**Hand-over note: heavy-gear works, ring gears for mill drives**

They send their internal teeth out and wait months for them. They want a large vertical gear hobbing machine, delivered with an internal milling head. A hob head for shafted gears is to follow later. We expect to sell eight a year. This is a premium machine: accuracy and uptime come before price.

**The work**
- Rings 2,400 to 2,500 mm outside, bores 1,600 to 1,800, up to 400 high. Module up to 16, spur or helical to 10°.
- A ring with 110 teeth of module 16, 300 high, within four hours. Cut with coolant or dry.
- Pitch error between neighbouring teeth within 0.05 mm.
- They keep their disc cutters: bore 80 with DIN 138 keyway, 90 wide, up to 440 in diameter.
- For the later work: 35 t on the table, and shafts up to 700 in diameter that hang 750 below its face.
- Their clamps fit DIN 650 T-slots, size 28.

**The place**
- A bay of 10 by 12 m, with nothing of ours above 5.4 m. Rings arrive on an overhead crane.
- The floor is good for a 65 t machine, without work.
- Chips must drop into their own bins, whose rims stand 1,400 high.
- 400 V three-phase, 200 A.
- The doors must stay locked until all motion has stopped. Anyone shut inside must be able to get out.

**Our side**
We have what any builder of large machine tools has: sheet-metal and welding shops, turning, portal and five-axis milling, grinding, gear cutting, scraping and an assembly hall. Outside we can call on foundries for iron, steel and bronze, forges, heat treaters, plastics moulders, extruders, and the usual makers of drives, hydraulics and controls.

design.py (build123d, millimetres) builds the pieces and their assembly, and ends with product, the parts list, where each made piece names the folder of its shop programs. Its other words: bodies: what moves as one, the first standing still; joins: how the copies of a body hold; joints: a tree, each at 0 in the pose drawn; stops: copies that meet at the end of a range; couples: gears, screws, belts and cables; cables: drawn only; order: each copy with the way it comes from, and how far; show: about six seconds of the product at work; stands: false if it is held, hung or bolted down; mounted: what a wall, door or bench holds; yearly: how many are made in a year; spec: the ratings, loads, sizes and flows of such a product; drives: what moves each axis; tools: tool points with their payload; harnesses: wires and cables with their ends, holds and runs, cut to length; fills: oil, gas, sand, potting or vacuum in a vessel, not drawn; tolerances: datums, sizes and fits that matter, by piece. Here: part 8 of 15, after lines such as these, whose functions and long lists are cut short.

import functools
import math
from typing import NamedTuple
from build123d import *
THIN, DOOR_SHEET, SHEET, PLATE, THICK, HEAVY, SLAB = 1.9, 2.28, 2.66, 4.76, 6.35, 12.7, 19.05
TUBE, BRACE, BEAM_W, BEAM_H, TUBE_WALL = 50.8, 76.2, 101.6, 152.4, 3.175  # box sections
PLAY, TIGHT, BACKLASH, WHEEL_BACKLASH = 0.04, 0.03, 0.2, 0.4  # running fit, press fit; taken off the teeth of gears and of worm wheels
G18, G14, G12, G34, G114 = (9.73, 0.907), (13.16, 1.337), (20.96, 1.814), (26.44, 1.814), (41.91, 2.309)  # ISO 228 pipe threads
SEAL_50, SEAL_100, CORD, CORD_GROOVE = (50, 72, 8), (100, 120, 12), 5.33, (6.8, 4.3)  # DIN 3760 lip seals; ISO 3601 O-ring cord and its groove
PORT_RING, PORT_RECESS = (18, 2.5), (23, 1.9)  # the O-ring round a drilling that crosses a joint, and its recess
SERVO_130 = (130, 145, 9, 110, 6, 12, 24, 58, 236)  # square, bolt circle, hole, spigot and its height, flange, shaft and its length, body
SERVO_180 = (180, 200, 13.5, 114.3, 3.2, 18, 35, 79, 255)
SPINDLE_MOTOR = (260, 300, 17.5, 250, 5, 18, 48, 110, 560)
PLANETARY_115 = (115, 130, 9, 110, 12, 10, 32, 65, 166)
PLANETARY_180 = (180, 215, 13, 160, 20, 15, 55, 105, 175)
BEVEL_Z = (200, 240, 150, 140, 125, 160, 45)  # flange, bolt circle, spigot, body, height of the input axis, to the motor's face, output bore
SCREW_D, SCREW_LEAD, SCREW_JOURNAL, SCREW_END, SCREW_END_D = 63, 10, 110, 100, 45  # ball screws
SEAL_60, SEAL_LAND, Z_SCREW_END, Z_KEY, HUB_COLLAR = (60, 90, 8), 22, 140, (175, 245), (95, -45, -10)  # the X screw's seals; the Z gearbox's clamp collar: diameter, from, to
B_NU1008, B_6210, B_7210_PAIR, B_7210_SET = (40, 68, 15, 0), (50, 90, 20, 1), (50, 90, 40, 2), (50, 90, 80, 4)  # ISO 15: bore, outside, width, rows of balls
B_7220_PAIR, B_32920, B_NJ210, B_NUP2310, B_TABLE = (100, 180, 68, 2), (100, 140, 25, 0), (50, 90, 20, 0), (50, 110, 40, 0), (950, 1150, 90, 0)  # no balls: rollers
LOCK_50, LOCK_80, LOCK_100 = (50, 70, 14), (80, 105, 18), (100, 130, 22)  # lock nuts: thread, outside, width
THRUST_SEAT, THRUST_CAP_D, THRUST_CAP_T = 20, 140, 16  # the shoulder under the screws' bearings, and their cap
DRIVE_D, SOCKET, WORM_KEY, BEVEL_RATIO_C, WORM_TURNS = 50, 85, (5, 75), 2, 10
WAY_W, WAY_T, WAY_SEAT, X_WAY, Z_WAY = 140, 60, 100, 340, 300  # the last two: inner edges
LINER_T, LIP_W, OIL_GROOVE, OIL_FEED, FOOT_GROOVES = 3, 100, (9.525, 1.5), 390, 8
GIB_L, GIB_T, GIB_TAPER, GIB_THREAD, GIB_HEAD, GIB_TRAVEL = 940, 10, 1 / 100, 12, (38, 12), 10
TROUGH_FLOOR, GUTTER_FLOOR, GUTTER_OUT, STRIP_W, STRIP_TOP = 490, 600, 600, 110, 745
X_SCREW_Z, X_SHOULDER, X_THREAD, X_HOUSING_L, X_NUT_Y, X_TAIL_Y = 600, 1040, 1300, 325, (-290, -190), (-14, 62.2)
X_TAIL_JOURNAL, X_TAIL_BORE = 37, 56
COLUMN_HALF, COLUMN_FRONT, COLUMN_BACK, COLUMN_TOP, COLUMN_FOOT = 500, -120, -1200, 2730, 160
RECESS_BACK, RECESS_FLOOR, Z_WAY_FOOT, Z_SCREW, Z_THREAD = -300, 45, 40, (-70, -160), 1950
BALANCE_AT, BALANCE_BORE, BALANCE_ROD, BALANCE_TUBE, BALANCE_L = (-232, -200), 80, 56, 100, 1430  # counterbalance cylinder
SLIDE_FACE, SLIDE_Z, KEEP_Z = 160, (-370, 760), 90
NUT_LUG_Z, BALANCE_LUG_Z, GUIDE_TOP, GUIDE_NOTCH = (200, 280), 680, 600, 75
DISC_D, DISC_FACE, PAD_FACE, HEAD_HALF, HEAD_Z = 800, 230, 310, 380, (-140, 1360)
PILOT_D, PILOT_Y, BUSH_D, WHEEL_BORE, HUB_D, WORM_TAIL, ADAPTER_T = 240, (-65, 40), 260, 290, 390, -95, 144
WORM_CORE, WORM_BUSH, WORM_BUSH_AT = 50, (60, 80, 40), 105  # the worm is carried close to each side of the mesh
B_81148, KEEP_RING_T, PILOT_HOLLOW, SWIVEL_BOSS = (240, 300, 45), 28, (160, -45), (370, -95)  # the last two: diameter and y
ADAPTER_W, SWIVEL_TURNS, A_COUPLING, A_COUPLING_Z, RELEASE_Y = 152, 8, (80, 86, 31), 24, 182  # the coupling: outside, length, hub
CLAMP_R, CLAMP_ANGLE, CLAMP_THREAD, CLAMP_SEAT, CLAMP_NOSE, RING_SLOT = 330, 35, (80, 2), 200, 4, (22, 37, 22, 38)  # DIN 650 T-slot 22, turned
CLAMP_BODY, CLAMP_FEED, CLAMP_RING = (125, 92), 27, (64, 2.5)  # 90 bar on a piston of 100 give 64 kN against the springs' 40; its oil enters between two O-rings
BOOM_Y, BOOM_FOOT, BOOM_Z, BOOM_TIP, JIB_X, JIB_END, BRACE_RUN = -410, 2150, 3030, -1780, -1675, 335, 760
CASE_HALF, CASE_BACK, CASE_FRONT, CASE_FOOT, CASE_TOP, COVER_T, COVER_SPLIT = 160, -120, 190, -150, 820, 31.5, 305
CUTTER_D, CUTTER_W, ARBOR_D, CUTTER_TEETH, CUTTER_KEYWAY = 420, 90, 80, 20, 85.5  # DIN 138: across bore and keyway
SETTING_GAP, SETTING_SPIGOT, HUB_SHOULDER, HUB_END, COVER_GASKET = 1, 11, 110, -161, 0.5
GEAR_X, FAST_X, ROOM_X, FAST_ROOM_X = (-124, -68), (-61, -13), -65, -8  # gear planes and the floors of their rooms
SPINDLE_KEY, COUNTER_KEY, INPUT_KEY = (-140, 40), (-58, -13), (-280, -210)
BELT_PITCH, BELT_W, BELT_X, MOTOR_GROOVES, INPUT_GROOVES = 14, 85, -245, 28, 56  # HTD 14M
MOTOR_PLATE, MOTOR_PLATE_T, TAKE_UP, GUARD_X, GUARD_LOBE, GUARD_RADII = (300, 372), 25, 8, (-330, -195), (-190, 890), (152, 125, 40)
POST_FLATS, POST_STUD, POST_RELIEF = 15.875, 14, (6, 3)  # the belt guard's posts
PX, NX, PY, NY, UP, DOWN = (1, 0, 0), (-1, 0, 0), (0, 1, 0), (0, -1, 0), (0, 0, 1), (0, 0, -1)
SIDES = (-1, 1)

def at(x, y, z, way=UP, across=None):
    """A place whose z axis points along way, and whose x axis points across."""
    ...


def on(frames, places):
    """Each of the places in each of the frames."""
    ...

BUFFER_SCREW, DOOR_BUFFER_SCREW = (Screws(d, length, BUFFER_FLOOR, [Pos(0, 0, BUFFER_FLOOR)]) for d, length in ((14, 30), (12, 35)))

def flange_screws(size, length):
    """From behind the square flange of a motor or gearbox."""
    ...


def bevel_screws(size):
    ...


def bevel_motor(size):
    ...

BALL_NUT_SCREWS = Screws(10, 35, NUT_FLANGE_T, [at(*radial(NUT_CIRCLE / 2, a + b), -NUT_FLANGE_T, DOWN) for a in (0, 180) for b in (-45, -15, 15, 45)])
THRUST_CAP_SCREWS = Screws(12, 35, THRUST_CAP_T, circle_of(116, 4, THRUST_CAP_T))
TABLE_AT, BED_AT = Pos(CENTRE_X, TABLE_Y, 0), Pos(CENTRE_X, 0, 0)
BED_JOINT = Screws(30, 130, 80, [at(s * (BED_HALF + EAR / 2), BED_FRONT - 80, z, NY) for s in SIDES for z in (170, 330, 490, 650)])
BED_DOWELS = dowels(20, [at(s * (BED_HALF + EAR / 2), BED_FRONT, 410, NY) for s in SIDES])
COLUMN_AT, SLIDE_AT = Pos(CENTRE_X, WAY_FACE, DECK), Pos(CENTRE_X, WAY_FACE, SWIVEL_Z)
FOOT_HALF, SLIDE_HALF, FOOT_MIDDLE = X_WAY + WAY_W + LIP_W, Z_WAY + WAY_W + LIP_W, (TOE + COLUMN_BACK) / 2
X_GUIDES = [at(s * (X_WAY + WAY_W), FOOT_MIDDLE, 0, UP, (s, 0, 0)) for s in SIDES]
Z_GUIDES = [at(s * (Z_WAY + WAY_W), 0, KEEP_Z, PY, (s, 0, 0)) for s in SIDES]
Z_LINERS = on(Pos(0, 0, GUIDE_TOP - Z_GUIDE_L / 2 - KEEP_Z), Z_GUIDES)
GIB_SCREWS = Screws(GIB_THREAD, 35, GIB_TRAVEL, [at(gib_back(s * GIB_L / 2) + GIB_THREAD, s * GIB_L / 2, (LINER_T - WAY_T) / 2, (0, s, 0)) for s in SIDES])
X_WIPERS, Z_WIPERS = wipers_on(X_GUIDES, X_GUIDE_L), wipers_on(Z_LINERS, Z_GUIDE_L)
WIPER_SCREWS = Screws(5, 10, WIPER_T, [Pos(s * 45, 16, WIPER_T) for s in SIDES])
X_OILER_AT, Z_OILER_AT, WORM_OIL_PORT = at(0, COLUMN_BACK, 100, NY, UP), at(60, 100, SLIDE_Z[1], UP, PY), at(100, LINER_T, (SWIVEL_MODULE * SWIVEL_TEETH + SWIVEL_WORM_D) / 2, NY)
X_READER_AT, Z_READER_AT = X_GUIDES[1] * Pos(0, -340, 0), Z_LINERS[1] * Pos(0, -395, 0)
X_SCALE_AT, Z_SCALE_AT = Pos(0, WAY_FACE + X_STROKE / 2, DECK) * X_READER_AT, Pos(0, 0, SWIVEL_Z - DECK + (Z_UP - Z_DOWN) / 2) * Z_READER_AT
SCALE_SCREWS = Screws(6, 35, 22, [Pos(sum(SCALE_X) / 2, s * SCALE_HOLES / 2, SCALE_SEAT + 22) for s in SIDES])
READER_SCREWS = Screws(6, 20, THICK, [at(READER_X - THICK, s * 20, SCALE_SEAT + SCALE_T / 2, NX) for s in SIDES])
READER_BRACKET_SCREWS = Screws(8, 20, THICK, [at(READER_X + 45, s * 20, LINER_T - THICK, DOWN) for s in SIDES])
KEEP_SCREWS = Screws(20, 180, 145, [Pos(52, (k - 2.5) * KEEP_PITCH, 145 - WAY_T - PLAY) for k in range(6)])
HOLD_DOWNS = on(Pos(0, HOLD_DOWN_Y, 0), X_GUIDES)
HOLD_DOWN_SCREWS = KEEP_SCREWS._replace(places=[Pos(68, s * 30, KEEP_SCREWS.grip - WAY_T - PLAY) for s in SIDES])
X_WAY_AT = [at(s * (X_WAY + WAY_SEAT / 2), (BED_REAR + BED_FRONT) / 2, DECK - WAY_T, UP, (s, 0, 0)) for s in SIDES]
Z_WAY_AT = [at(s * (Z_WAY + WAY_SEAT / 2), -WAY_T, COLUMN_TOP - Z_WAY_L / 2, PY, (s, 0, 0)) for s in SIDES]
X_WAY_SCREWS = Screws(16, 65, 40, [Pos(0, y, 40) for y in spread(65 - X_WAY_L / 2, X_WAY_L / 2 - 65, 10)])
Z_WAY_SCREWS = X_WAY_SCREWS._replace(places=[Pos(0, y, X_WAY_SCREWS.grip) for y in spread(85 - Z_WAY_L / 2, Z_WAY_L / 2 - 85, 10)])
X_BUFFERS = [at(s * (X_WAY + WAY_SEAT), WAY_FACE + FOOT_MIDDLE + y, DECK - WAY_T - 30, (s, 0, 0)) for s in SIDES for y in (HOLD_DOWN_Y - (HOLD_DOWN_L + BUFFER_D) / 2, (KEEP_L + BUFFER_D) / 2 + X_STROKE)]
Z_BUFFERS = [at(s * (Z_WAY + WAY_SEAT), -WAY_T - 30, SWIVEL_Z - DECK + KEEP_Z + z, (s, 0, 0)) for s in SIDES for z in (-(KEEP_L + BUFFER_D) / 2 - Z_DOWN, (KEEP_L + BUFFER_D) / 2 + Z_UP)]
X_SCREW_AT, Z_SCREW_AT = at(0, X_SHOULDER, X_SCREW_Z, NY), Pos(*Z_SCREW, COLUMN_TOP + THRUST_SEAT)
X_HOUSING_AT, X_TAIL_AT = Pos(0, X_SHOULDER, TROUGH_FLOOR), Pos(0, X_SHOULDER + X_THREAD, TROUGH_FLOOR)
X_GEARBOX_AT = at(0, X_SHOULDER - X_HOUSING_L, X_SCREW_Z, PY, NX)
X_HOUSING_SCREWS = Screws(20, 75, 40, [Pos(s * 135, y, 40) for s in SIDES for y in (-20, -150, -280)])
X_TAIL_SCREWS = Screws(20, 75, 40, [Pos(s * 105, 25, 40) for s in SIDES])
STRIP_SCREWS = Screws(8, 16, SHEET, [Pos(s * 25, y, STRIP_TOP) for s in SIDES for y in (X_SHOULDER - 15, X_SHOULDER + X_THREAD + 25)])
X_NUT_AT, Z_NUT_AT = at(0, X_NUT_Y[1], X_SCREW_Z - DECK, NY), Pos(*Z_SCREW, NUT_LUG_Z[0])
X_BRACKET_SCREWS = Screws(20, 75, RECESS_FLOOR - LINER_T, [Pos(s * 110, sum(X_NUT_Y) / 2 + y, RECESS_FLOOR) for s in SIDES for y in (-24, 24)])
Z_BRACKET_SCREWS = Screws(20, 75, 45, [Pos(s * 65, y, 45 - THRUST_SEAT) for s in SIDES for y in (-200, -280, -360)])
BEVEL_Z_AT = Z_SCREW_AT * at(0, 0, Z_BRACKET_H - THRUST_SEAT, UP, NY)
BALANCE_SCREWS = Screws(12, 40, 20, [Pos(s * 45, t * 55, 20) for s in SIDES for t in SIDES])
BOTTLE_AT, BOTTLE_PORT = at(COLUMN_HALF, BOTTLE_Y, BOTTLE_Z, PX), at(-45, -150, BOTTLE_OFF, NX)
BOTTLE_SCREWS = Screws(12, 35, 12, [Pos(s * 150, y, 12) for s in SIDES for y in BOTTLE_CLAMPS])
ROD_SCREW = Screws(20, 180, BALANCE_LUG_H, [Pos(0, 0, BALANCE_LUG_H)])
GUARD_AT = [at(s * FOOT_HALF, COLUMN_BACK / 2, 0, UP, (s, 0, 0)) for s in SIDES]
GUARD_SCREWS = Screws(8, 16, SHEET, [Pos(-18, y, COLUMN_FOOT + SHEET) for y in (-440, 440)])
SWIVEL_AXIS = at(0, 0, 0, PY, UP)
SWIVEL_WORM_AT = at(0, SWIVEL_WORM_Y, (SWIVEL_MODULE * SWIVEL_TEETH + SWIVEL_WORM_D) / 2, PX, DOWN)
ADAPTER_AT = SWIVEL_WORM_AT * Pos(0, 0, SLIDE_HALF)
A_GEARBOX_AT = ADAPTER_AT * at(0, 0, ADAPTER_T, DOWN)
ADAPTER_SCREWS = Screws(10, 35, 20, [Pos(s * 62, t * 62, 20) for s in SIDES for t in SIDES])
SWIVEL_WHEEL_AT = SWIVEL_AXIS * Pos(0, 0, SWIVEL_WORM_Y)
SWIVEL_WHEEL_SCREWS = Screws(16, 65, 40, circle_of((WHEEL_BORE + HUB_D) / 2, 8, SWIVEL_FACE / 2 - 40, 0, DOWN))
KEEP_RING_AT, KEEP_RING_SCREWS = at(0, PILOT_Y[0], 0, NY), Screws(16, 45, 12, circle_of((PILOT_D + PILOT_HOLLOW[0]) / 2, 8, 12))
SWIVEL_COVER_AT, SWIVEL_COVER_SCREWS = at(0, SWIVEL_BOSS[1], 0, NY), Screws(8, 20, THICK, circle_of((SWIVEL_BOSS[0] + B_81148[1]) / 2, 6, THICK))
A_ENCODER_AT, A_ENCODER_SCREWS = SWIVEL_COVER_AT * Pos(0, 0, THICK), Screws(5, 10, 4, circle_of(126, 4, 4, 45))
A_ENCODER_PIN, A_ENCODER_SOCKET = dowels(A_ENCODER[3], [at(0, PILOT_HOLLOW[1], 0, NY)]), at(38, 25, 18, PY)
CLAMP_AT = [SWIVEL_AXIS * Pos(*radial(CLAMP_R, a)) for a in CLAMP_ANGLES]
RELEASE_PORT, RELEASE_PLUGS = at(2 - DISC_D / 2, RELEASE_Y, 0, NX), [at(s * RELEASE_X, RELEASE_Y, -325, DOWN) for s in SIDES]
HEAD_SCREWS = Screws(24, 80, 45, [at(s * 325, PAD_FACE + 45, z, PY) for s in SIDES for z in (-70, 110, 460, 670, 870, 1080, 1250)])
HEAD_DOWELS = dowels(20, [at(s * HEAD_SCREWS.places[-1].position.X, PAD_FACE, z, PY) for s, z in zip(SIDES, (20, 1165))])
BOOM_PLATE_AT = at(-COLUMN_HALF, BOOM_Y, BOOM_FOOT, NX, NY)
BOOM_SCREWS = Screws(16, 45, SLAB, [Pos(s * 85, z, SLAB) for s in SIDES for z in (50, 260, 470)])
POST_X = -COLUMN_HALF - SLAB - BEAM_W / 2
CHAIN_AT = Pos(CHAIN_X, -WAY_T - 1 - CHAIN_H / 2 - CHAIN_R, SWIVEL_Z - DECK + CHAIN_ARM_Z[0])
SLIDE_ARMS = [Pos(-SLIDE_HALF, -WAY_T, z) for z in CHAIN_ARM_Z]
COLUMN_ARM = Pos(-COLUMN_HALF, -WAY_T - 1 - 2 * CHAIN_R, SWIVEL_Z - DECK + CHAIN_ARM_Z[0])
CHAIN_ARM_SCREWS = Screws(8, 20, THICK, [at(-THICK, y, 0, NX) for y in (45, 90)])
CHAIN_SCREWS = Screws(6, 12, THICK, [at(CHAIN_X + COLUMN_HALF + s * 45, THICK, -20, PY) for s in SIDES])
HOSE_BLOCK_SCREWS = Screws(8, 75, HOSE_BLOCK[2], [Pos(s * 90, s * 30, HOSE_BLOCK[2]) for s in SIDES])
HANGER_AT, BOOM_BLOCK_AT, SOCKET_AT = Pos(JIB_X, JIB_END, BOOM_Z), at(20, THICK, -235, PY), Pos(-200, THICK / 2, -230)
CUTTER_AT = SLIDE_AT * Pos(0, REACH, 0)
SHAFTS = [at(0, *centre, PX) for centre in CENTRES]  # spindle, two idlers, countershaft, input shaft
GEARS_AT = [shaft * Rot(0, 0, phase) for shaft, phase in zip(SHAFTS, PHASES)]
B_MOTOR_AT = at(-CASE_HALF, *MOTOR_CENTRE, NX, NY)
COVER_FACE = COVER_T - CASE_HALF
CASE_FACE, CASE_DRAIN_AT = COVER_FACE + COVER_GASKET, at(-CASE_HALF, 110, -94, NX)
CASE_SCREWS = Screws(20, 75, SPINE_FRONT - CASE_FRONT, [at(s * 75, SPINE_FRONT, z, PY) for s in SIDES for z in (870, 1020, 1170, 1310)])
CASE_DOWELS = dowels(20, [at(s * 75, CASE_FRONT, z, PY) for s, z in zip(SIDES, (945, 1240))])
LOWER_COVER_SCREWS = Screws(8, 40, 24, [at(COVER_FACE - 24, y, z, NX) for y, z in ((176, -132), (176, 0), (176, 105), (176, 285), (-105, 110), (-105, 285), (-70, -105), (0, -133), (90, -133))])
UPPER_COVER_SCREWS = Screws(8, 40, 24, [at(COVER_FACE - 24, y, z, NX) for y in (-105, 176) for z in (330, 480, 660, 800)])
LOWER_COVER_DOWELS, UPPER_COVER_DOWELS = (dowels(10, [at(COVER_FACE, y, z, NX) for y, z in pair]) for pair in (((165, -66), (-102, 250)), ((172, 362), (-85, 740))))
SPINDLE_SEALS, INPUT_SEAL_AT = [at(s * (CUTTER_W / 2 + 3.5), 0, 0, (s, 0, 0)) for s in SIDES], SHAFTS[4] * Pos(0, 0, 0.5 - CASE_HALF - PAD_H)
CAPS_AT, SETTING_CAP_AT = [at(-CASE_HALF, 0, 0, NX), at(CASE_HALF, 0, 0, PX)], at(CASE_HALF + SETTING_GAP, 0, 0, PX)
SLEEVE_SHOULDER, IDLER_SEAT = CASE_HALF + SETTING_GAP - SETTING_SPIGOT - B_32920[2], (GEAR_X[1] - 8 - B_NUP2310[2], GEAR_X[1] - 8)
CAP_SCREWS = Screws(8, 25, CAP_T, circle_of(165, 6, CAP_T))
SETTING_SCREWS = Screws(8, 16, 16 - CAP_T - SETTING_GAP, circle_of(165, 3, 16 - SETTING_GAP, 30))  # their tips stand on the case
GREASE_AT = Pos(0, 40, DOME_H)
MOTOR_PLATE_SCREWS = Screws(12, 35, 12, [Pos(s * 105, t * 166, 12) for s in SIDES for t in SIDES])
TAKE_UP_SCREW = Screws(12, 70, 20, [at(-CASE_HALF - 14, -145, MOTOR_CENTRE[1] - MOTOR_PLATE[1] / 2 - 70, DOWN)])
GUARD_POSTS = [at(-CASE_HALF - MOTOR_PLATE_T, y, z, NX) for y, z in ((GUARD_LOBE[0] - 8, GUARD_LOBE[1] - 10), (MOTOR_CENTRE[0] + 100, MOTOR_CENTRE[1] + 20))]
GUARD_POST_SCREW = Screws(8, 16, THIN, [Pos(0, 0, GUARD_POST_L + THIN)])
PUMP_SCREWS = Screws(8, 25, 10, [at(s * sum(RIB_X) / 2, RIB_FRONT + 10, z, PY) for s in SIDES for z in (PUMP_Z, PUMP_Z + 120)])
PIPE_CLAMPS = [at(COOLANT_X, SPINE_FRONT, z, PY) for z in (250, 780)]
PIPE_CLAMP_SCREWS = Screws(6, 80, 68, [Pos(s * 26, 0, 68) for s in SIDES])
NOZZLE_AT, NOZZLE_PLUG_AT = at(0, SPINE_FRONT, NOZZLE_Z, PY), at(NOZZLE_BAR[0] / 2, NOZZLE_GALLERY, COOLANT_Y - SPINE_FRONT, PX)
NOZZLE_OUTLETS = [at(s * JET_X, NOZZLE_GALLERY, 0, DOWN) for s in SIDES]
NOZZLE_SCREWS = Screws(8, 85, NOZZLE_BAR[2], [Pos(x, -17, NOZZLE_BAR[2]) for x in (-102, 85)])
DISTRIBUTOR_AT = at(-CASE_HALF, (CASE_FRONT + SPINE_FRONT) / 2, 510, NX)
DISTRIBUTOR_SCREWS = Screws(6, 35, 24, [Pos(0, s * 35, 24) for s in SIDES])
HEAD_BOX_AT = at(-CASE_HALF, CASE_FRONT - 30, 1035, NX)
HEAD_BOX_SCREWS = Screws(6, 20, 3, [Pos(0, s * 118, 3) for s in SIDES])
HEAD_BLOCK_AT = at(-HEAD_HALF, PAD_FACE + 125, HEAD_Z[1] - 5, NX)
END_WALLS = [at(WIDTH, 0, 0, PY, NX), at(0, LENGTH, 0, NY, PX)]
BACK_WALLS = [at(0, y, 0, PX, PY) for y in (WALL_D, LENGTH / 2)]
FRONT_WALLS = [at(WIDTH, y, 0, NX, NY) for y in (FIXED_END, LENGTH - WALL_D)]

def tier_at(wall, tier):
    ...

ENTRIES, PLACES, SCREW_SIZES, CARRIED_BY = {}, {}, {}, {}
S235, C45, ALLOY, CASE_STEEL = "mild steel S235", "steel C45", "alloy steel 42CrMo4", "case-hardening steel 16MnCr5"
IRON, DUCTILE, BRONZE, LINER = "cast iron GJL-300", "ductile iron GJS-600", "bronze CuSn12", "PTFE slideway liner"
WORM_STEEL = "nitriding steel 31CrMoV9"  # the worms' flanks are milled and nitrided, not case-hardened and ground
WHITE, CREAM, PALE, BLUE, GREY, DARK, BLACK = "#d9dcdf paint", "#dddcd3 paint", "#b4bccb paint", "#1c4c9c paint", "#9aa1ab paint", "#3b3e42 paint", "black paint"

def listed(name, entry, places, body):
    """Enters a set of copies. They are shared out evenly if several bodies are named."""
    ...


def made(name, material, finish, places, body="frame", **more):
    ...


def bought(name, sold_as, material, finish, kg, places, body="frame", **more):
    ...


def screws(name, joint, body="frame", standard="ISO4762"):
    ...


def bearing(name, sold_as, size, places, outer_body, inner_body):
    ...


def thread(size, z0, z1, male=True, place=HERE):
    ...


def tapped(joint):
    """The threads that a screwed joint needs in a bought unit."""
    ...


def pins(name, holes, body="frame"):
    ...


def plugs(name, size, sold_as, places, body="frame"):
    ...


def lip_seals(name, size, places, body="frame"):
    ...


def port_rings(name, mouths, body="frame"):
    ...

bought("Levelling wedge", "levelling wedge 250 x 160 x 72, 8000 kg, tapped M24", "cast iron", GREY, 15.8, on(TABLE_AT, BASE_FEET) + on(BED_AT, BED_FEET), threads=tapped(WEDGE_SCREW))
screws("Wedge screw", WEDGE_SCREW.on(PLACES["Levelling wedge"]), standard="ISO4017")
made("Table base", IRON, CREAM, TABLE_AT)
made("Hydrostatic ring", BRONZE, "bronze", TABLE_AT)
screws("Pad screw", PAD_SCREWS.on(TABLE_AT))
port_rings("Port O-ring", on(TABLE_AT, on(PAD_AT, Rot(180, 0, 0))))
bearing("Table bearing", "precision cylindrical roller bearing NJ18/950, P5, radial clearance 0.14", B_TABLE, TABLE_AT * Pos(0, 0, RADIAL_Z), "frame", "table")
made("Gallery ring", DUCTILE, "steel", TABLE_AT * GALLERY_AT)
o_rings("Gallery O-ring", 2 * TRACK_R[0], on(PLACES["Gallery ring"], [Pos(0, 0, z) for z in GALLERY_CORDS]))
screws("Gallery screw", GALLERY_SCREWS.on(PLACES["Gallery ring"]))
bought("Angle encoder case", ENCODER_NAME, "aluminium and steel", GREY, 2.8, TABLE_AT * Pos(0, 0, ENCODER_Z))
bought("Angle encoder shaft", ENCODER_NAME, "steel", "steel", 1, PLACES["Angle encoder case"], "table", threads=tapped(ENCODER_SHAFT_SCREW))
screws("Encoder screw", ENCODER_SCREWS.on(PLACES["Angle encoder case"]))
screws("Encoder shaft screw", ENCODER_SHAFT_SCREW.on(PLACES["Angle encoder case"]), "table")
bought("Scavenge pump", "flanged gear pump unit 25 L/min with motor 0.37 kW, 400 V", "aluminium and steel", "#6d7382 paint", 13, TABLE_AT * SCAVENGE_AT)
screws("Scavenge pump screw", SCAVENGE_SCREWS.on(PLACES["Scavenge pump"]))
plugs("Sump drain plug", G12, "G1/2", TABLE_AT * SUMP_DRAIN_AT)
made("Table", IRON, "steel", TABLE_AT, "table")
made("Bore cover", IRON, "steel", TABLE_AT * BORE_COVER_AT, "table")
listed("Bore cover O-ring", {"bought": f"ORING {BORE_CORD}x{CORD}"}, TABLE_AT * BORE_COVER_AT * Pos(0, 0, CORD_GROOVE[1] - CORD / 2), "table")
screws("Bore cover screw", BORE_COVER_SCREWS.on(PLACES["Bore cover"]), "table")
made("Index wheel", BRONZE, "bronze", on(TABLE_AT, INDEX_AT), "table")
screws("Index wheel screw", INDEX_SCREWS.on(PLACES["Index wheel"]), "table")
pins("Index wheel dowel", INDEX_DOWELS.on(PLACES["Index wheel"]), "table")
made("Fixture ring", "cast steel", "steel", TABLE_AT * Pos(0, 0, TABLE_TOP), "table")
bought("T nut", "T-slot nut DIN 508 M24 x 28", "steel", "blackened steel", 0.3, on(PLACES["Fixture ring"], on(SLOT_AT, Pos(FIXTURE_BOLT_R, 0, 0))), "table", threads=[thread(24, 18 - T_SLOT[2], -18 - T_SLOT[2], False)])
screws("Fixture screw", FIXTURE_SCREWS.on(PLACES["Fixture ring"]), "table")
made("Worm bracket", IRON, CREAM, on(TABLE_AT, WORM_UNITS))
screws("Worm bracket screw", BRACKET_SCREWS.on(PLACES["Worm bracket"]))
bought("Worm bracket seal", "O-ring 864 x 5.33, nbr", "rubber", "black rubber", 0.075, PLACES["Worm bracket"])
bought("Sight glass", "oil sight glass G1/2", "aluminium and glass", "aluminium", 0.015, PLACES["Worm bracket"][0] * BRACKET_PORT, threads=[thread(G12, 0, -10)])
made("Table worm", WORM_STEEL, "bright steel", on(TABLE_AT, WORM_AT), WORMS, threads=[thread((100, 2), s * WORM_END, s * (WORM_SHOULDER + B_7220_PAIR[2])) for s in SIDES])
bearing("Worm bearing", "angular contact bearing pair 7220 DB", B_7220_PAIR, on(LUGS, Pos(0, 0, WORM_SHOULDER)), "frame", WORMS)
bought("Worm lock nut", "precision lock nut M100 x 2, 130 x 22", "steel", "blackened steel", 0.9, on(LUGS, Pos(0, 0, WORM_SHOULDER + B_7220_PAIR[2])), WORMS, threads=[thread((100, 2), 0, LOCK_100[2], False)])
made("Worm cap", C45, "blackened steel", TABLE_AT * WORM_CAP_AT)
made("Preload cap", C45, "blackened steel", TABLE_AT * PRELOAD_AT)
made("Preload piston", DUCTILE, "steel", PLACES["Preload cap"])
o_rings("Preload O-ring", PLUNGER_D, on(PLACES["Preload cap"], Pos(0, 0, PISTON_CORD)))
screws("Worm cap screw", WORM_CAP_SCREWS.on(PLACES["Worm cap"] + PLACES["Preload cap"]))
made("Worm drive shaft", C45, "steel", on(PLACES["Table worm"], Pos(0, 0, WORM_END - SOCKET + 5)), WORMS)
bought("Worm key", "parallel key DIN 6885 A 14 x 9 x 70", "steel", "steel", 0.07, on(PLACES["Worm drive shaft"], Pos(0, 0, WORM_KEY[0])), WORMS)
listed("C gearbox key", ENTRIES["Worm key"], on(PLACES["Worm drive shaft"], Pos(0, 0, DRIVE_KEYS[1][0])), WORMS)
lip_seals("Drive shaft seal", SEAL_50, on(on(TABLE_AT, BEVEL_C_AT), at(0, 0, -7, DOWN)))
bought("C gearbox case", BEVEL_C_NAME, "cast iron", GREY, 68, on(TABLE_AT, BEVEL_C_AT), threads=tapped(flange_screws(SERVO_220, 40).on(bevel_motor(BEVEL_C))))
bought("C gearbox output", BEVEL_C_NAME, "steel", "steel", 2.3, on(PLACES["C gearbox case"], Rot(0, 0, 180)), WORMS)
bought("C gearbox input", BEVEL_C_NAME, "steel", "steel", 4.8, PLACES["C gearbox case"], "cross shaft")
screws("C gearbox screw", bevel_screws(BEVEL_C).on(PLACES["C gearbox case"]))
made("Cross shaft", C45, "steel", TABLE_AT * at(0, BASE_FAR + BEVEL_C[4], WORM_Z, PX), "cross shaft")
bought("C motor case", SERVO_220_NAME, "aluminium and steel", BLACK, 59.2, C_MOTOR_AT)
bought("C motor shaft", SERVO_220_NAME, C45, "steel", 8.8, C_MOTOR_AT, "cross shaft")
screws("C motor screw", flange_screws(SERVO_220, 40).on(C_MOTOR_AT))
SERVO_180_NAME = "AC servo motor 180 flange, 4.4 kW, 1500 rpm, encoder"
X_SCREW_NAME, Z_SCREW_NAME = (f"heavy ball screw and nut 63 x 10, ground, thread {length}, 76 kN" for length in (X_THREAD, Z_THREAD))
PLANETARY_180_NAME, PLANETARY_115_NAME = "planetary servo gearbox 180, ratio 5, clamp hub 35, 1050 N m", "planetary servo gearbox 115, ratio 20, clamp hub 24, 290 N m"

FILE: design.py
SCREW_SHOULDERS, SCREW_THREADS = [BED_AT * X_SCREW_AT, COLUMN_AT * Z_SCREW_AT], [thread((50, 1.5), SCREW_JOURNAL, B_7210_SET[2])]
X_MOTOR_AT = BED_AT * X_GEARBOX_AT * Pos(0, 0, -PLANETARY_180[8])
made("Bed", IRON, CREAM, BED_AT)
screws("Bed joint screw", BED_JOINT.on(BED_AT))
pins("Bed dowel", BED_DOWELS.on(BED_AT))
made("Bed way", ALLOY, "bright steel", on(BED_AT, X_WAY_AT))
screws("Bed way screw", X_WAY_SCREWS.on(PLACES["Bed way"]))
made("X drive housing", IRON, CREAM, BED_AT * X_HOUSING_AT)
made("X tail block", C45, CREAM, BED_AT * X_TAIL_AT)
screws("X housing screw", X_HOUSING_SCREWS.on(PLACES["X drive housing"]))
screws("X tail screw", X_TAIL_SCREWS.on(PLACES["X tail block"]))
bought("X ball screw", X_SCREW_NAME, "bearing steel", "bright steel", 32, SCREW_SHOULDERS[0], "x screw", threads=[*SCREW_THREADS, thread((50, 1.5), -X_THREAD - X_TAIL_JOURNAL, -X_THREAD - B_6210[2])])
bought("X ball nut", X_SCREW_NAME, "bearing steel", "grey steel", 2.7, COLUMN_AT * X_NUT_AT, "column")
screws("X nut screw", BALL_NUT_SCREWS.on(PLACES["X ball nut"]), "column")
made("X nut bracket", C45, CREAM, COLUMN_AT, "column")
screws("X bracket screw", X_BRACKET_SCREWS.on(COLUMN_AT), "column")
bearing("Thrust bearing", "angular contact bearing set of four 7210, sealed and greased for life", B_7210_SET, SCREW_SHOULDERS, ["frame", "column"], ["x screw", "z screw"])
made("Thrust cap", C45, "blackened steel", on(SCREW_SHOULDERS, Pos(0, 0, B_7210_SET[2])), ["frame", "column"])
screws("Thrust cap screw", THRUST_CAP_SCREWS.on(PLACES["Thrust cap"]), ["frame", "column"])
bought("Lock nut", "precision lock nut M50 x 1.5, 70 x 14", "steel", "blackened steel", 0.2, [*PLACES["Thrust cap"], SLIDE_AT * ADAPTER_AT], ["x screw", "z screw", "swivel worm"], threads=[thread((50, 1.5), 0, LOCK_50[2], False)])
bearing("X tail bearing", "ball bearing 6210-2RS, greased for life", B_6210, SCREW_SHOULDERS[0] * at(0, 0, -X_THREAD, DOWN), "frame", "x screw")
listed("X tail nut", ENTRIES["Lock nut"], on(PLACES["X tail bearing inner ring"], Pos(0, 0, B_6210[2])), "x screw")
lip_seals("X screw seal", SEAL_60, on(SCREW_SHOULDERS[0], [Pos(0, 0, -THRUST_SEAT), at(0, 0, -X_THREAD - X_TAIL_Y[0], DOWN)]))
bought("X coupling", "bellows coupling 500 N m, 124 x 150, clamp hubs 45 and 55", "steel", "steel", 5, BED_AT * X_GEARBOX_AT * Pos(0, 0, 30), "x screw")
bought("X gearbox case", PLANETARY_180_NAME, "steel and aluminium", GREY, 22.6, BED_AT * X_GEARBOX_AT, threads=tapped(flange_screws(SERVO_180, 35).on(Pos(0, 0, -PLANETARY_180[8]))))
bought("X gearbox output", PLANETARY_180_NAME, ALLOY, "steel", 3.8, BED_AT * X_GEARBOX_AT, "x screw")
bought("X gearbox input", PLANETARY_180_NAME, "steel", "steel", 1.1, BED_AT * X_GEARBOX_AT, "x rotor")
screws("X gearbox screw", flange_screws(PLANETARY_180, 35).on(BED_AT * X_GEARBOX_AT))
bought("X motor case", SERVO_180_NAME, "aluminium and steel", BLACK, 17, X_MOTOR_AT)
bought("X motor shaft", SERVO_180_NAME, C45, "steel", 2.7, X_MOTOR_AT, "x rotor")
screws("X motor screw", flange_screws(SERVO_180, 35).on(X_MOTOR_AT))
made("Screw cover", S235, CREAM, BED_AT * Pos(0, X_SHOULDER, STRIP_TOP))
screws("Screw cover screw", STRIP_SCREWS.on(BED_AT))
bought("Axis buffer", "polyurethane stop buffer 50 x 30 on a steel sleeve", "steel and polyurethane", "black plastic", 0.12, on(BED_AT, X_BUFFERS) + on(COLUMN_AT, Z_BUFFERS), ["frame", "column"])
screws("Axis buffer screw", BUFFER_SCREW.on(PLACES["Axis buffer"]), ["frame", "column"])

# Column and Z axis
BEVEL_Z_NAME, BALANCE_NAME = "hypoid bevel servo gearbox 140, ratio 5, clamp hub 35 in, keyed hollow shaft 45 with outside clamp collar, 360 N m", "hydraulic counterbalance cylinder 80 x 56 x 1320, 160 bar"
Z_MOTOR_AT = COLUMN_AT * BEVEL_Z_AT * bevel_motor(BEVEL_Z)
SCALE_NAME = "sealed absolute linear encoder 62 x 37, 1340 of travel, 0.1 micron, 5 V"
made("Column", IRON, CREAM, COLUMN_AT, "column", threads=tapped(GIB_SCREWS.on(X_GUIDES[1])))
GUIDES = on(COLUMN_AT, X_GUIDES) + on(SLIDE_AT, Z_LINERS)
made("Foot liner", LINER, "#3f6f68 plastic", GUIDES[:2], "column")
made("Face liner", LINER, "#3f6f68 plastic", GUIDES[2:], "slide")
made("Side liner", LINER, "#3f6f68 plastic", GUIDES, ["column", "slide"])
made("Keep plate", DUCTILE, "steel", on(COLUMN_AT, X_GUIDES) + on(SLIDE_AT, Z_GUIDES), ["column", "slide"])
made("Keep liner", LINER, "#3f6f68 plastic", on(PLACES["Keep plate"], Pos(0, 0, -WAY_T - PLAY - LINER_T)), ["column", "slide"])
made("Hold-down block", C45, "blackened steel", on(COLUMN_AT, HOLD_DOWNS), "column", folder="hold_down_block")
bought("Roller shoe", "recirculating roller shoe 27 x 105, 68 kN, with wipers, on a disc spring pad that gives 30 kN at 40 high, 41.5 free", "bearing steel", "bright steel", 0.65, PLACES["Hold-down block"], "column")
screws("Hold-down screw", HOLD_DOWN_SCREWS.on(PLACES["Hold-down block"]), "column")
screws("Keep plate screw", KEEP_SCREWS.on(PLACES["Keep plate"]), ["column", "slide"])
made("Taper gib", IRON, "steel", GUIDES[1::2], ["column", "slide"])
made("Gib screw", C45, "blackened steel", GIB_SCREWS.on(PLACES["Taper gib"]).places, ["column", "slide"], threads=[thread(GIB_THREAD, -6, -GIB_SCREWS.length)])
bought("Way wiper", "way wiper strip 25 high, 140 long", "steel and polyurethane", "black plastic", 0.05, on(COLUMN_AT, X_WIPERS) + on(SLIDE_AT, Z_WIPERS), ["column", "slide"])
screws("Wiper screw", WIPER_SCREWS.on(PLACES["Way wiper"]), ["column", "slide"])
DISTRIBUTOR_NAME = "progressive oil distributor, cutting-ring outlets 6.35"
bought("Way oil distributor", DISTRIBUTOR_NAME, "steel", "zinc steel", 0.55, [COLUMN_AT * X_OILER_AT, SLIDE_AT * Z_OILER_AT], ["column", "slide"])
screws("Way oil screw", DISTRIBUTOR_SCREWS.on(PLACES["Way oil distributor"]), ["column", "slide"])
bought("Linear scale", SCALE_NAME, "aluminium and glass", "aluminium", 4.8, [BED_AT * X_SCALE_AT, COLUMN_AT * Z_SCALE_AT], ["frame", "column"])
bought("Scale reader", SCALE_NAME, "aluminium", DARK, 0.2, [COLUMN_AT * X_READER_AT, SLIDE_AT * Z_READER_AT], ["column", "slide"], threads=tapped(READER_SCREWS))
made("Reader bracket", S235, "zinc steel", PLACES["Scale reader"], ["column", "slide"])
screws("Scale screw", SCALE_SCREWS.on(PLACES["Linear scale"]), ["frame", "column"])
screws("Reader screw", READER_SCREWS.on(PLACES["Scale reader"]), ["column", "slide"])
screws("Reader bracket screw", READER_BRACKET_SCREWS.on(PLACES["Scale reader"]), ["column", "slide"])
made("Column way", ALLOY, "bright steel", on(COLUMN_AT, Z_WAY_AT), "column")
screws("Column way screw", Z_WAY_SCREWS.on(PLACES["Column way"]), "column")
bought("Way plug", "closure plug 26 x 4 for the counterbore of an M16 screw", "steel", "bright steel", 0.016, on(PLACES["Bed way screw"] + PLACES["Column way screw"], Pos(0, 0, X_WAY_SCREWS.d)), ["frame", "column"])
made("Way guard", S235, CREAM, on(COLUMN_AT, GUARD_AT), "column")
made("Way guard end", S235, CREAM, on(PLACES["Way guard"], [Pos(0, s * (SHEET - COLUMN_BACK) / 2, 0) for s in SIDES]), "column")
screws("Way guard screw", GUARD_SCREWS.on(PLACES["Way guard"]), "column")
made("Z bearing bracket", DUCTILE, CREAM, SCREW_SHOULDERS[1], "column")
screws("Z bracket screw", Z_BRACKET_SCREWS.on(SCREW_SHOULDERS[1]), "column")
bought("Z ball screw", Z_SCREW_NAME, "bearing steel", "bright steel", 47, SCREW_SHOULDERS[1], "z screw", threads=SCREW_THREADS)
listed("Z screw key", ENTRIES["Worm key"], SCREW_SHOULDERS[1] * Pos((SCREW_END_D - DRIVE_D) / 2, 0, Z_KEY[0]), "z screw")
bought("Z ball nut", Z_SCREW_NAME, "bearing steel", "grey steel", 2.7, SLIDE_AT * Z_NUT_AT, "slide")
screws("Z nut screw", BALL_NUT_SCREWS.on(PLACES["Z ball nut"]), "slide")
bought("Z gearbox case", BEVEL_Z_NAME, "aluminium and steel", GREY, 21, COLUMN_AT * BEVEL_Z_AT, "column", threads=tapped(flange_screws(SERVO_180, 40).on(bevel_motor(BEVEL_Z))))
bought("Z gearbox output", BEVEL_Z_NAME, "steel", "steel", 1.8, on(PLACES["Z gearbox case"], Rot(0, 0, 90)), "z screw")
bought("Z gearbox input", BEVEL_Z_NAME, "steel", "steel", 1.6, PLACES["Z gearbox case"], "z rotor")
screws("Z gearbox screw", bevel_screws(BEVEL_Z).on(PLACES["Z gearbox case"]), "column")
bought("Z motor case", SERVO_180_NAME + ", brake 48 N m", "aluminium and steel", BLACK, 18.8, Z_MOTOR_AT, "column")
bought("Z motor shaft", SERVO_180_NAME + ", brake 48 N m", C45, "steel", 2.7, Z_MOTOR_AT, "z rotor")
screws("Z motor screw", flange_screws(SERVO_180, 40).on(Z_MOTOR_AT), "column")
bought("Counterbalance barrel", BALANCE_NAME, "steel", CREAM, 36, COLUMN_AT * Pos(*BALANCE_AT, RECESS_FLOOR), "column")
bought("Counterbalance rod", BALANCE_NAME, "steel", "chrome", 28, SLIDE_AT * Pos(*BALANCE_AT, BALANCE_LUG_Z), "slide", threads=tapped(ROD_SCREW))
screws("Counterbalance screw", BALANCE_SCREWS.on(PLACES["Counterbalance barrel"]), "column")
screws("Rod screw", ROD_SCREW.on(PLACES["Counterbalance rod"]), "slide")
bought("Balance accumulator", "bladder accumulator 50 L, 330 bar, with two clamps and a safety block with relief 120 bar and dump valve", "steel", CREAM, 130, COLUMN_AT * BOTTLE_AT, "column")
screws("Balance accumulator screw", BOTTLE_SCREWS.on(PLACES["Balance accumulator"]), "column")

# Slide and A axis
SERVO_130_NAME = "AC servo motor 130 flange, 3 kW, 2000 rpm, encoder, brake 16 N m"
A_MOTOR_AT = SLIDE_AT * A_GEARBOX_AT * Pos(0, 0, -PLANETARY_115[8])
made("Axial slide", IRON, CREAM, SLIDE_AT, "slide", threads=tapped(GIB_SCREWS.on(Z_LINERS[1])))
made("Swivel bush", BRONZE, "bronze", SLIDE_AT * SWIVEL_AXIS * Rot(0, 0, 130), "slide")  # its groove lies beside the loaded foot
made("Swivel plate", IRON, CREAM, SLIDE_AT, "head")
made("Swivel liner", LINER, "#3f6f68 plastic", SLIDE_AT * SWIVEL_AXIS * Pos(0, 0, SLIDE_FACE), "head")
KEEP_BEARING_NAME = "cylindrical roller thrust bearing 81148, {} x {} x {}".format(*B_81148)
bought("Keep bearing outer ring", KEEP_BEARING_NAME, "bearing steel", "bright steel", 2.6, SLIDE_AT * SWIVEL_AXIS * Pos(0, 0, PILOT_Y[0]), "slide")
bought("Keep bearing inner ring", KEEP_BEARING_NAME, "bearing steel", "bright steel", 4.7, PLACES["Keep bearing outer ring"], "head")
made("Swivel keep ring", C45, "blackened steel", SLIDE_AT * KEEP_RING_AT, "head")
screws("Keep ring screw", KEEP_RING_SCREWS.on(PLACES["Swivel keep ring"]), "head")
made("Swivel cover", S235, CREAM, SLIDE_AT * SWIVEL_COVER_AT, "slide")
screws("Swivel cover screw", SWIVEL_COVER_SCREWS.on(PLACES["Swivel cover"]), "slide")
pins("Encoder pin", A_ENCODER_PIN.on(SLIDE_AT), "head")
A_ENCODER_NAME = "absolute angle encoder 110 with stator coupling, hollow shaft 20 with clamp ring, 5 arc seconds, IP64, 5 V"
bought("Swivel encoder case", A_ENCODER_NAME, "aluminium", GREY, 0.8, SLIDE_AT * A_ENCODER_AT, "slide")
bought("Swivel encoder shaft", A_ENCODER_NAME, "steel", "steel", 0.3, PLACES["Swivel encoder case"], "head")
screws("Swivel encoder screw", A_ENCODER_SCREWS.on(PLACES["Swivel encoder case"]), "slide")
made("Swivel wheel", BRONZE, "bronze", SLIDE_AT * SWIVEL_WHEEL_AT, "head")
screws("Swivel wheel screw", SWIVEL_WHEEL_SCREWS.on(PLACES["Swivel wheel"]), "head")
plugs("Release plug", G14, "G1/4", on(SLIDE_AT, RELEASE_PLUGS), "head")
made("Swivel T bolt", ALLOY, "blackened steel", on(SLIDE_AT, CLAMP_AT), "head", threads=[thread(20, DISC_FACE + 22, DISC_FACE - 38)])
bought("Swivel clamp", "spring clamping cylinder 125, 40 kN, piston 100 on a rod of 30 with M20, released 0.5 by 70 bar, spigot M80 x 2", "steel", CREAM, 6, on(PLACES["Swivel T bolt"], Pos(0, 0, CLAMP_SEAT)), "head",
       threads=[thread(20, 0, 60, False), thread(CLAMP_THREAD, DISC_FACE - CLAMP_SEAT + 2, CLAMP_NOSE + 1)])
listed("Clamp O-ring", {"bought": "ORING {}x{}".format(*CLAMP_RING)}, on(PLACES["Swivel clamp"], Pos(0, 0, PORT_RECESS[1] - CLAMP_RING[1] / 2)), "head")
listed("Clamp inner O-ring", ENTRIES["Preload O-ring"], on(PLACES["Swivel clamp"], Pos(0, 0, CORD_GROOVE[1] - CORD / 2)), "head")
made("Swivel worm", WORM_STEEL, "bright steel", SLIDE_AT * SWIVEL_WORM_AT, "swivel worm", threads=[thread((50, 1.5), SLIDE_HALF + 22, SLIDE_HALF)])
bearing("Swivel thrust bearing", "angular contact bearing pair 7210 DB", B_7210_PAIR, SLIDE_AT * ADAPTER_AT * Pos(0, 0, -B_7210_PAIR[2]), "slide", "swivel worm")
bought("Bearing shim", "laminated shim ring 80 x 90 x 3, in layers of 0.025", "steel", "steel", 0.02, [*SCREW_SHOULDERS, *PLACES["Swivel thrust bearing outer ring"]], ["frame", "column", "slide"])
bearing("Swivel tail bearing", "cylindrical roller bearing NU1008", B_NU1008, SLIDE_AT * SWIVEL_WORM_AT * Pos(0, 0, WORM_TAIL - B_NU1008[2]), "slide", "swivel worm")
bought("Worm bush", "self-lubricating bronze bush ISO 4379, {} x {} x {}".format(*WORM_BUSH), "bronze", "bronze", 0.75, SLIDE_AT * SWIVEL_WORM_AT * Pos(0, 0, WORM_BUSH_AT), "slide")
made("Swivel drive flange", C45, CREAM, SLIDE_AT * ADAPTER_AT, "slide")
screws("Swivel flange screw", ADAPTER_SCREWS.on(SLIDE_AT * ADAPTER_AT), "slide")
bought("A coupling", "backlash-free jaw coupling 38, 325 N m, 80 x 86, clamp hubs 32", "aluminium", "aluminium", 0.95, SLIDE_AT * ADAPTER_AT * Pos(0, 0, A_COUPLING_Z), "swivel worm")
bought("A gearbox case", PLANETARY_115_NAME, "steel and aluminium", GREY, 7.6, SLIDE_AT * A_GEARBOX_AT, "slide", threads=tapped(flange_screws(SERVO_130, 25).on(Pos(0, 0, -PLANETARY_115[8]))))
bought("A gearbox output", PLANETARY_115_NAME, ALLOY, "steel", 0.8, SLIDE_AT * A_GEARBOX_AT, "swivel worm")
bought("A gearbox input", PLANETARY_115_NAME, "steel", "steel", 0.37, SLIDE_AT * A_GEARBOX_AT, "a rotor")
screws("A gearbox screw", flange_screws(PLANETARY_115, 25).on(SLIDE_AT * A_GEARBOX_AT), "slide")
bought("A motor case", SERVO_130_NAME, "aluminium and steel", BLACK, 11.5, A_MOTOR_AT, "slide")
bought("A motor shaft", SERVO_130_NAME, C45, "steel", 1.2, A_MOTOR_AT, "a rotor")
screws("A motor screw", flange_screws(SERVO_130, 25).on(A_MOTOR_AT), "slide")

# Hose boom and drag chain
made("Boom plate", S235, CREAM, COLUMN_AT * BOOM_PLATE_AT, "column")
screws("Boom screw", BOOM_SCREWS.on(PLACES["Boom plate"]), "column")
made("Boom post", S235, CREAM, COLUMN_AT * Pos(POST_X, BOOM_Y, BOOM_FOOT), "column")
made("Boom beam", S235, CREAM, COLUMN_AT * at(-COLUMN_HALF, BOOM_Y, BOOM_Z + BEAM_H / 2, NX), "column")
made("Boom brace", S235, CREAM, COLUMN_AT * at(POST_X - BEAM_W / 2, BOOM_Y, BOOM_Z - BRACE_RUN, (-1, 0, 1)), "column")
made("Boom jib", S235, CREAM, COLUMN_AT * at(JIB_X, BOOM_Y + BEAM_W / 2, BOOM_Z + BEAM_H / 2, PY), "column")
made("Boom hanger", S235, CREAM, COLUMN_AT * HANGER_AT, "column")
bought("Hose socket", "welding socket DIN 2986 G1 1/4", S235, CREAM, 0.2, COLUMN_AT * HANGER_AT * SOCKET_AT, "column")

made("Chain arm", S235, CREAM, [*on(SLIDE_AT, SLIDE_ARMS), COLUMN_AT * COLUMN_ARM], ["slide", "slide", "column"])
screws("Chain arm screw", CHAIN_ARM_SCREWS.on(PLACES["Chain arm"]), ["slide", "slide", "column"])
bought("Drag chain", "drag chain 35 x 125 inside, R 150, 35 links, hanging", "pa6 glass filled", "#55585c plastic", 4.5, COLUMN_AT * CHAIN_AT, "column", threads=tapped(CHAIN_SCREWS.on(COLUMN_ARM).seen_from(CHAIN_AT)))
screws("Drag chain screw", CHAIN_SCREWS.on(COLUMN_AT * COLUMN_ARM), "column")

# Internal milling head
IDLERS, FAST_SHAFTS = ["lower idler", "upper idler"], ["countershaft", "input shaft"]
B_MOTOR_NAME = "asynchronous spindle motor 260 flange, 22 kW, 1500 rpm, encoder, blower 400 V 0.3 A with thermal protector"
made("Head arm", DUCTILE, CREAM, SLIDE_AT, "head")
screws("Head screw", HEAD_SCREWS.on(SLIDE_AT), "head")
pins("Head dowel", HEAD_DOWELS.on(SLIDE_AT), "head")
made("Gear case", DUCTILE, CREAM, CUTTER_AT, "head")
screws("Gear case screw", CASE_SCREWS.on(CUTTER_AT), "head")
pins("Gear case dowel", CASE_DOWELS.on(CUTTER_AT), "head")
made("Lower gear cover", C45, "#8a6d48 paint", CUTTER_AT, "head")
made("Upper gear cover", C45, "#a58a5e paint", CUTTER_AT, "head")
made("Cover gasket", "rubber NBR", "black rubber", CUTTER_AT, "head")
plugs("Gear case drain plug", G14, "G1/4", CUTTER_AT * CASE_DRAIN_AT, "head")
screws("Gear cover screw", LOWER_COVER_SCREWS._replace(places=LOWER_COVER_SCREWS.places + UPPER_COVER_SCREWS.places).on(CUTTER_AT), "head")
pins("Gear cover dowel", LOWER_COVER_DOWELS._replace(places=LOWER_COVER_DOWELS.places + UPPER_COVER_DOWELS.places).on(CUTTER_AT), "head")
lip_seals("Spindle seal", SEAL_100, on(CUTTER_AT, SPINDLE_SEALS), "head")
lip_seals("Input shaft seal", SEAL_50, CUTTER_AT * INPUT_SEAL_AT, "head")
made("Spindle cap", C45, "grey steel", CUTTER_AT * CAPS_AT[0], "head")
made("Setting cap", C45, "grey steel", CUTTER_AT * SETTING_CAP_AT, "head")
screws("Spindle cap screw", CAP_SCREWS.on(PLACES["Spindle cap"] + PLACES["Setting cap"]), "head")
screws("Setting screw", SETTING_SCREWS.on(PLACES["Setting cap"]), "head")
bought("Grease nipple", "grease nipple DIN 71412 A G1/8", "steel", "zinc steel", 0.008, on(PLACES["Setting cap"], GREASE_AT), "head", threads=[thread(G18, 0, -6)])
made("Cutter spindle", CASE_STEEL, "bright steel", CUTTER_AT * SHAFTS[0], "spindle", threads=[thread((ARBOR_D, 2), -CASE_HALF - 25, -CASE_HALF)])
made("Spindle gear", CASE_STEEL, "steel", CUTTER_AT * SHAFTS[0], "spindle")
made("Spindle spacer", C45, "steel", CUTTER_AT * SHAFTS[0], "spindle")
bought("Disc cutter", "gear gashing cutter 420 x 90 x 80, keyway 18 to DIN 138, module 20, carbide inserts", "tool steel", "blackened steel", 62, CUTTER_AT * SHAFTS[0], "spindle")
bought("Spindle key", "parallel key DIN 6885 A 18 x 11 x 180", "steel", "steel", 0.27, CUTTER_AT * SHAFTS[0] * Pos(0, 0, SPINDLE_KEY[0]), "spindle")
bearing("Spindle bearing", "taper roller bearing 32920", B_32920, on(CUTTER_AT, [CAPS_AT[0] * Pos(0, 0, -B_32920[2]), SHAFTS[0] * Pos(0, 0, SLEEVE_SHOULDER)]), "head", "spindle")  # face to face
bought("Spindle lock nut", "precision lock nut M80 x 2, 105 x 18", "steel", "blackened steel", 0.45, CUTTER_AT * at(HUB_END, 0, 0, NX), "spindle", threads=[thread((ARBOR_D, 2), 0, LOCK_80[2], False)])
made("Idler pin", CASE_STEEL, "bright steel", on(CUTTER_AT, SHAFTS[1:3]), "head")
made("Idler gear", CASE_STEEL, "steel", on(CUTTER_AT, GEARS_AT[1:3]), IDLERS)
bearing("Idler bearing", "cylindrical roller bearing NUP2310 E", B_NUP2310, on(PLACES["Idler pin"], Pos(0, 0, IDLER_SEAT[0])), IDLERS, "head")
bought("Idler circlip", "bore circlip DIN 472 110 x 4, groove 114 x 4.15", "spring steel", "blackened steel", 0.065, PLACES["Idler bearing outer ring"], IDLERS)
made("Idler spacer", C45, "steel", PLACES["Idler pin"], "head")
made("Countershaft", CASE_STEEL, "steel", CUTTER_AT * GEARS_AT[3], "countershaft")
made("Counter gear", CASE_STEEL, "steel", CUTTER_AT * GEARS_AT[3], "countershaft")
bought("Counter key", "parallel key DIN 6885 A 18 x 11 x 45", "steel", "steel", 0.065, CUTTER_AT * GEARS_AT[3] * Pos(0, 0, COUNTER_KEY[0]), "countershaft")
made("Input shaft", CASE_STEEL, "steel", CUTTER_AT * GEARS_AT[4], "input shaft")
bought("Input key", "parallel key DIN 6885 A 14 x 9 x 70", "steel", "steel", 0.07, CUTTER_AT * GEARS_AT[4] * Pos((SPINDLE_MOTOR[6] - DRIVE_D) / 2, 0, INPUT_KEY[0]), "input shaft")
bearing("Shaft bearing", "cylindrical roller bearing NJ210 E", B_NJ210, on(on(CUTTER_AT, SHAFTS[3:]), [Pos(0, 0, FAST_ROOM_X), at(0, 0, COVER_FACE, DOWN)]), "head", FAST_SHAFTS)
bought("Input pulley", "timing pulley HTD 14M, 56 teeth, 85 belt, taper clamp bush 48", "cast iron", "blackened steel", 19, CUTTER_AT * GEARS_AT[4] * Pos(0, 0, BELT_X), "input shaft")
bought("Motor pulley", "timing pulley HTD 14M, 28 teeth, 85 belt, taper clamp bush 48", "steel", "blackened steel", 6, CUTTER_AT * B_MOTOR_AT * Pos(0, 0, -BELT_X - CASE_HALF), "b rotor")
bought("Spindle belt", "timing belt HTD 14M, 85 wide, endless, 1190 long", "rubber", "black rubber", 1, CUTTER_AT, "head")
made("Motor plate", S235, CREAM, CUTTER_AT * B_MOTOR_AT, "head")
screws("Motor plate screw", MOTOR_PLATE_SCREWS.on(PLACES["Motor plate"]), "head")
screws("Take-up screw", TAKE_UP_SCREW.on(CUTTER_AT), "head")
bought("B motor case", B_MOTOR_NAME, "cast iron and steel", "#4a4548 paint", 142, on(PLACES["Motor plate"], Rot(0, 0, -90)), "head")
bought("B motor shaft", B_MOTOR_NAME, C45, "steel", 7.6, PLACES["Motor plate"], "b rotor")
screws("B motor screw", flange_screws(SPINDLE_MOTOR, 45).on(PLACES["Motor plate"]), "head")
made("Guard post", "free-cutting steel 11SMnPb30", "zinc steel", on(CUTTER_AT, GUARD_POSTS), "head", threads=[thread(8, -POST_RELIEF[1], -POST_STUD), *tapped(GUARD_POST_SCREW)])
ENTRIES["Motor plate"]["threads"] = [thread(8, 0, -MOTOR_PLATE_T, False, place) for place in on(B_MOTOR_AT.inverse(), GUARD_POSTS)]
made("Belt guard rim", S235, CREAM, CUTTER_AT, "head")
made("Belt guard grille", S235, "#d2c4b0 paint", CUTTER_AT, "head")
screws("Belt guard screw", GUARD_POST_SCREW.on(PLACES["Guard post"]), "head")
bought("Head oil pump", "gear pump unit 6 L/min with motor 0.37 kW, 400 V", "aluminium and steel", "#6d7382 paint", 11, CUTTER_AT, "head")
screws("Head pump screw", PUMP_SCREWS.on(CUTTER_AT), "head")
bought("Head terminal box", "terminal box 80 x 210 x 75, IP67", "aluminium", CREAM, 1.1, CUTTER_AT * HEAD_BOX_AT, "head")
screws("Head box screw", HEAD_BOX_SCREWS.on(PLACES["Head terminal box"]), "head")
made("Suction pipe", S235, CREAM, CUTTER_AT, "head")
made("Coolant pipe", S235, CREAM, CUTTER_AT, "head")
bought("Pipe clamp", "pipe clamp DIN 3015, 33.7", "PP", "grey plastic", 0.12, on(CUTTER_AT, PIPE_CLAMPS), "head")
screws("Pipe clamp screw", PIPE_CLAMP_SCREWS.on(PLACES["Pipe clamp"]), "head")
made("Nozzle bar", S235, CREAM, CUTTER_AT * NOZZLE_AT, "head")
bought("Nozzle plug", "screw plug DIN 906 G3/4", "steel", "zinc steel", 0.05, CUTTER_AT * NOZZLE_AT * NOZZLE_PLUG_AT, "head", threads=[thread(G34, 0, -14)])
screws("Nozzle screw", NOZZLE_SCREWS.on(PLACES["Nozzle bar"]), "head")
port_rings("Nozzle O-ring", on(PLACES["Nozzle bar"], NOZZLE_OUTLETS), "head")
bought("Oil distributor", DISTRIBUTOR_NAME, "steel", "zinc steel", 0.55, CUTTER_AT * DISTRIBUTOR_AT, "head")
screws("Distributor screw", DISTRIBUTOR_SCREWS.on(PLACES["Oil distributor"]), "head")
made("Bearing oil line", S235, "zinc steel", CUTTER_AT, "head")
made("Gear oil line", S235, "zinc steel", CUTTER_AT, "head")
made("Hose block", "aluminium 6061-T6", "aluminium", [COLUMN_AT * HANGER_AT * BOOM_BLOCK_AT, SLIDE_AT * HEAD_BLOCK_AT], ["column", "head"])
screws("Hose block screw", HOSE_BLOCK_SCREWS.on(PLACES["Hose block"]), ["column", "head"])

# Enclosure
made("End lower panel", S235, WHITE, tier_at(END_WALLS[0], 0))
made("End middle panel", S235, WHITE, tier_at(END_WALLS[0], 1))
made("End upper panel", S235, WHITE, [tier_at(wall, 2) for wall in END_WALLS])
made("Far lower panel", S235, WHITE, tier_at(END_WALLS[1], 0))
made("Far middle panel", S235, WHITE, tier_at(END_WALLS[1], 1))
made("Back conveyor panel", S235, WHITE, tier_at(BACK_WALLS[0], 0))
made("Back port panel", S235, WHITE, tier_at(BACK_WALLS[0], 1))
made("Back upper panel", S235, WHITE, tier_at(BACK_WALLS[0], 2))
made("Back lower panel", S235, WHITE, tier_at(BACK_WALLS[1], 0))
made("Back middle panel", S235, WHITE, tier_at(BACK_WALLS[1], 1))
made("Back duct panel", S235, WHITE, tier_at(BACK_WALLS[1], 2))
made("Front lower panel", S235, WHITE, [tier_at(wall, 0) for wall in FRONT_WALLS])
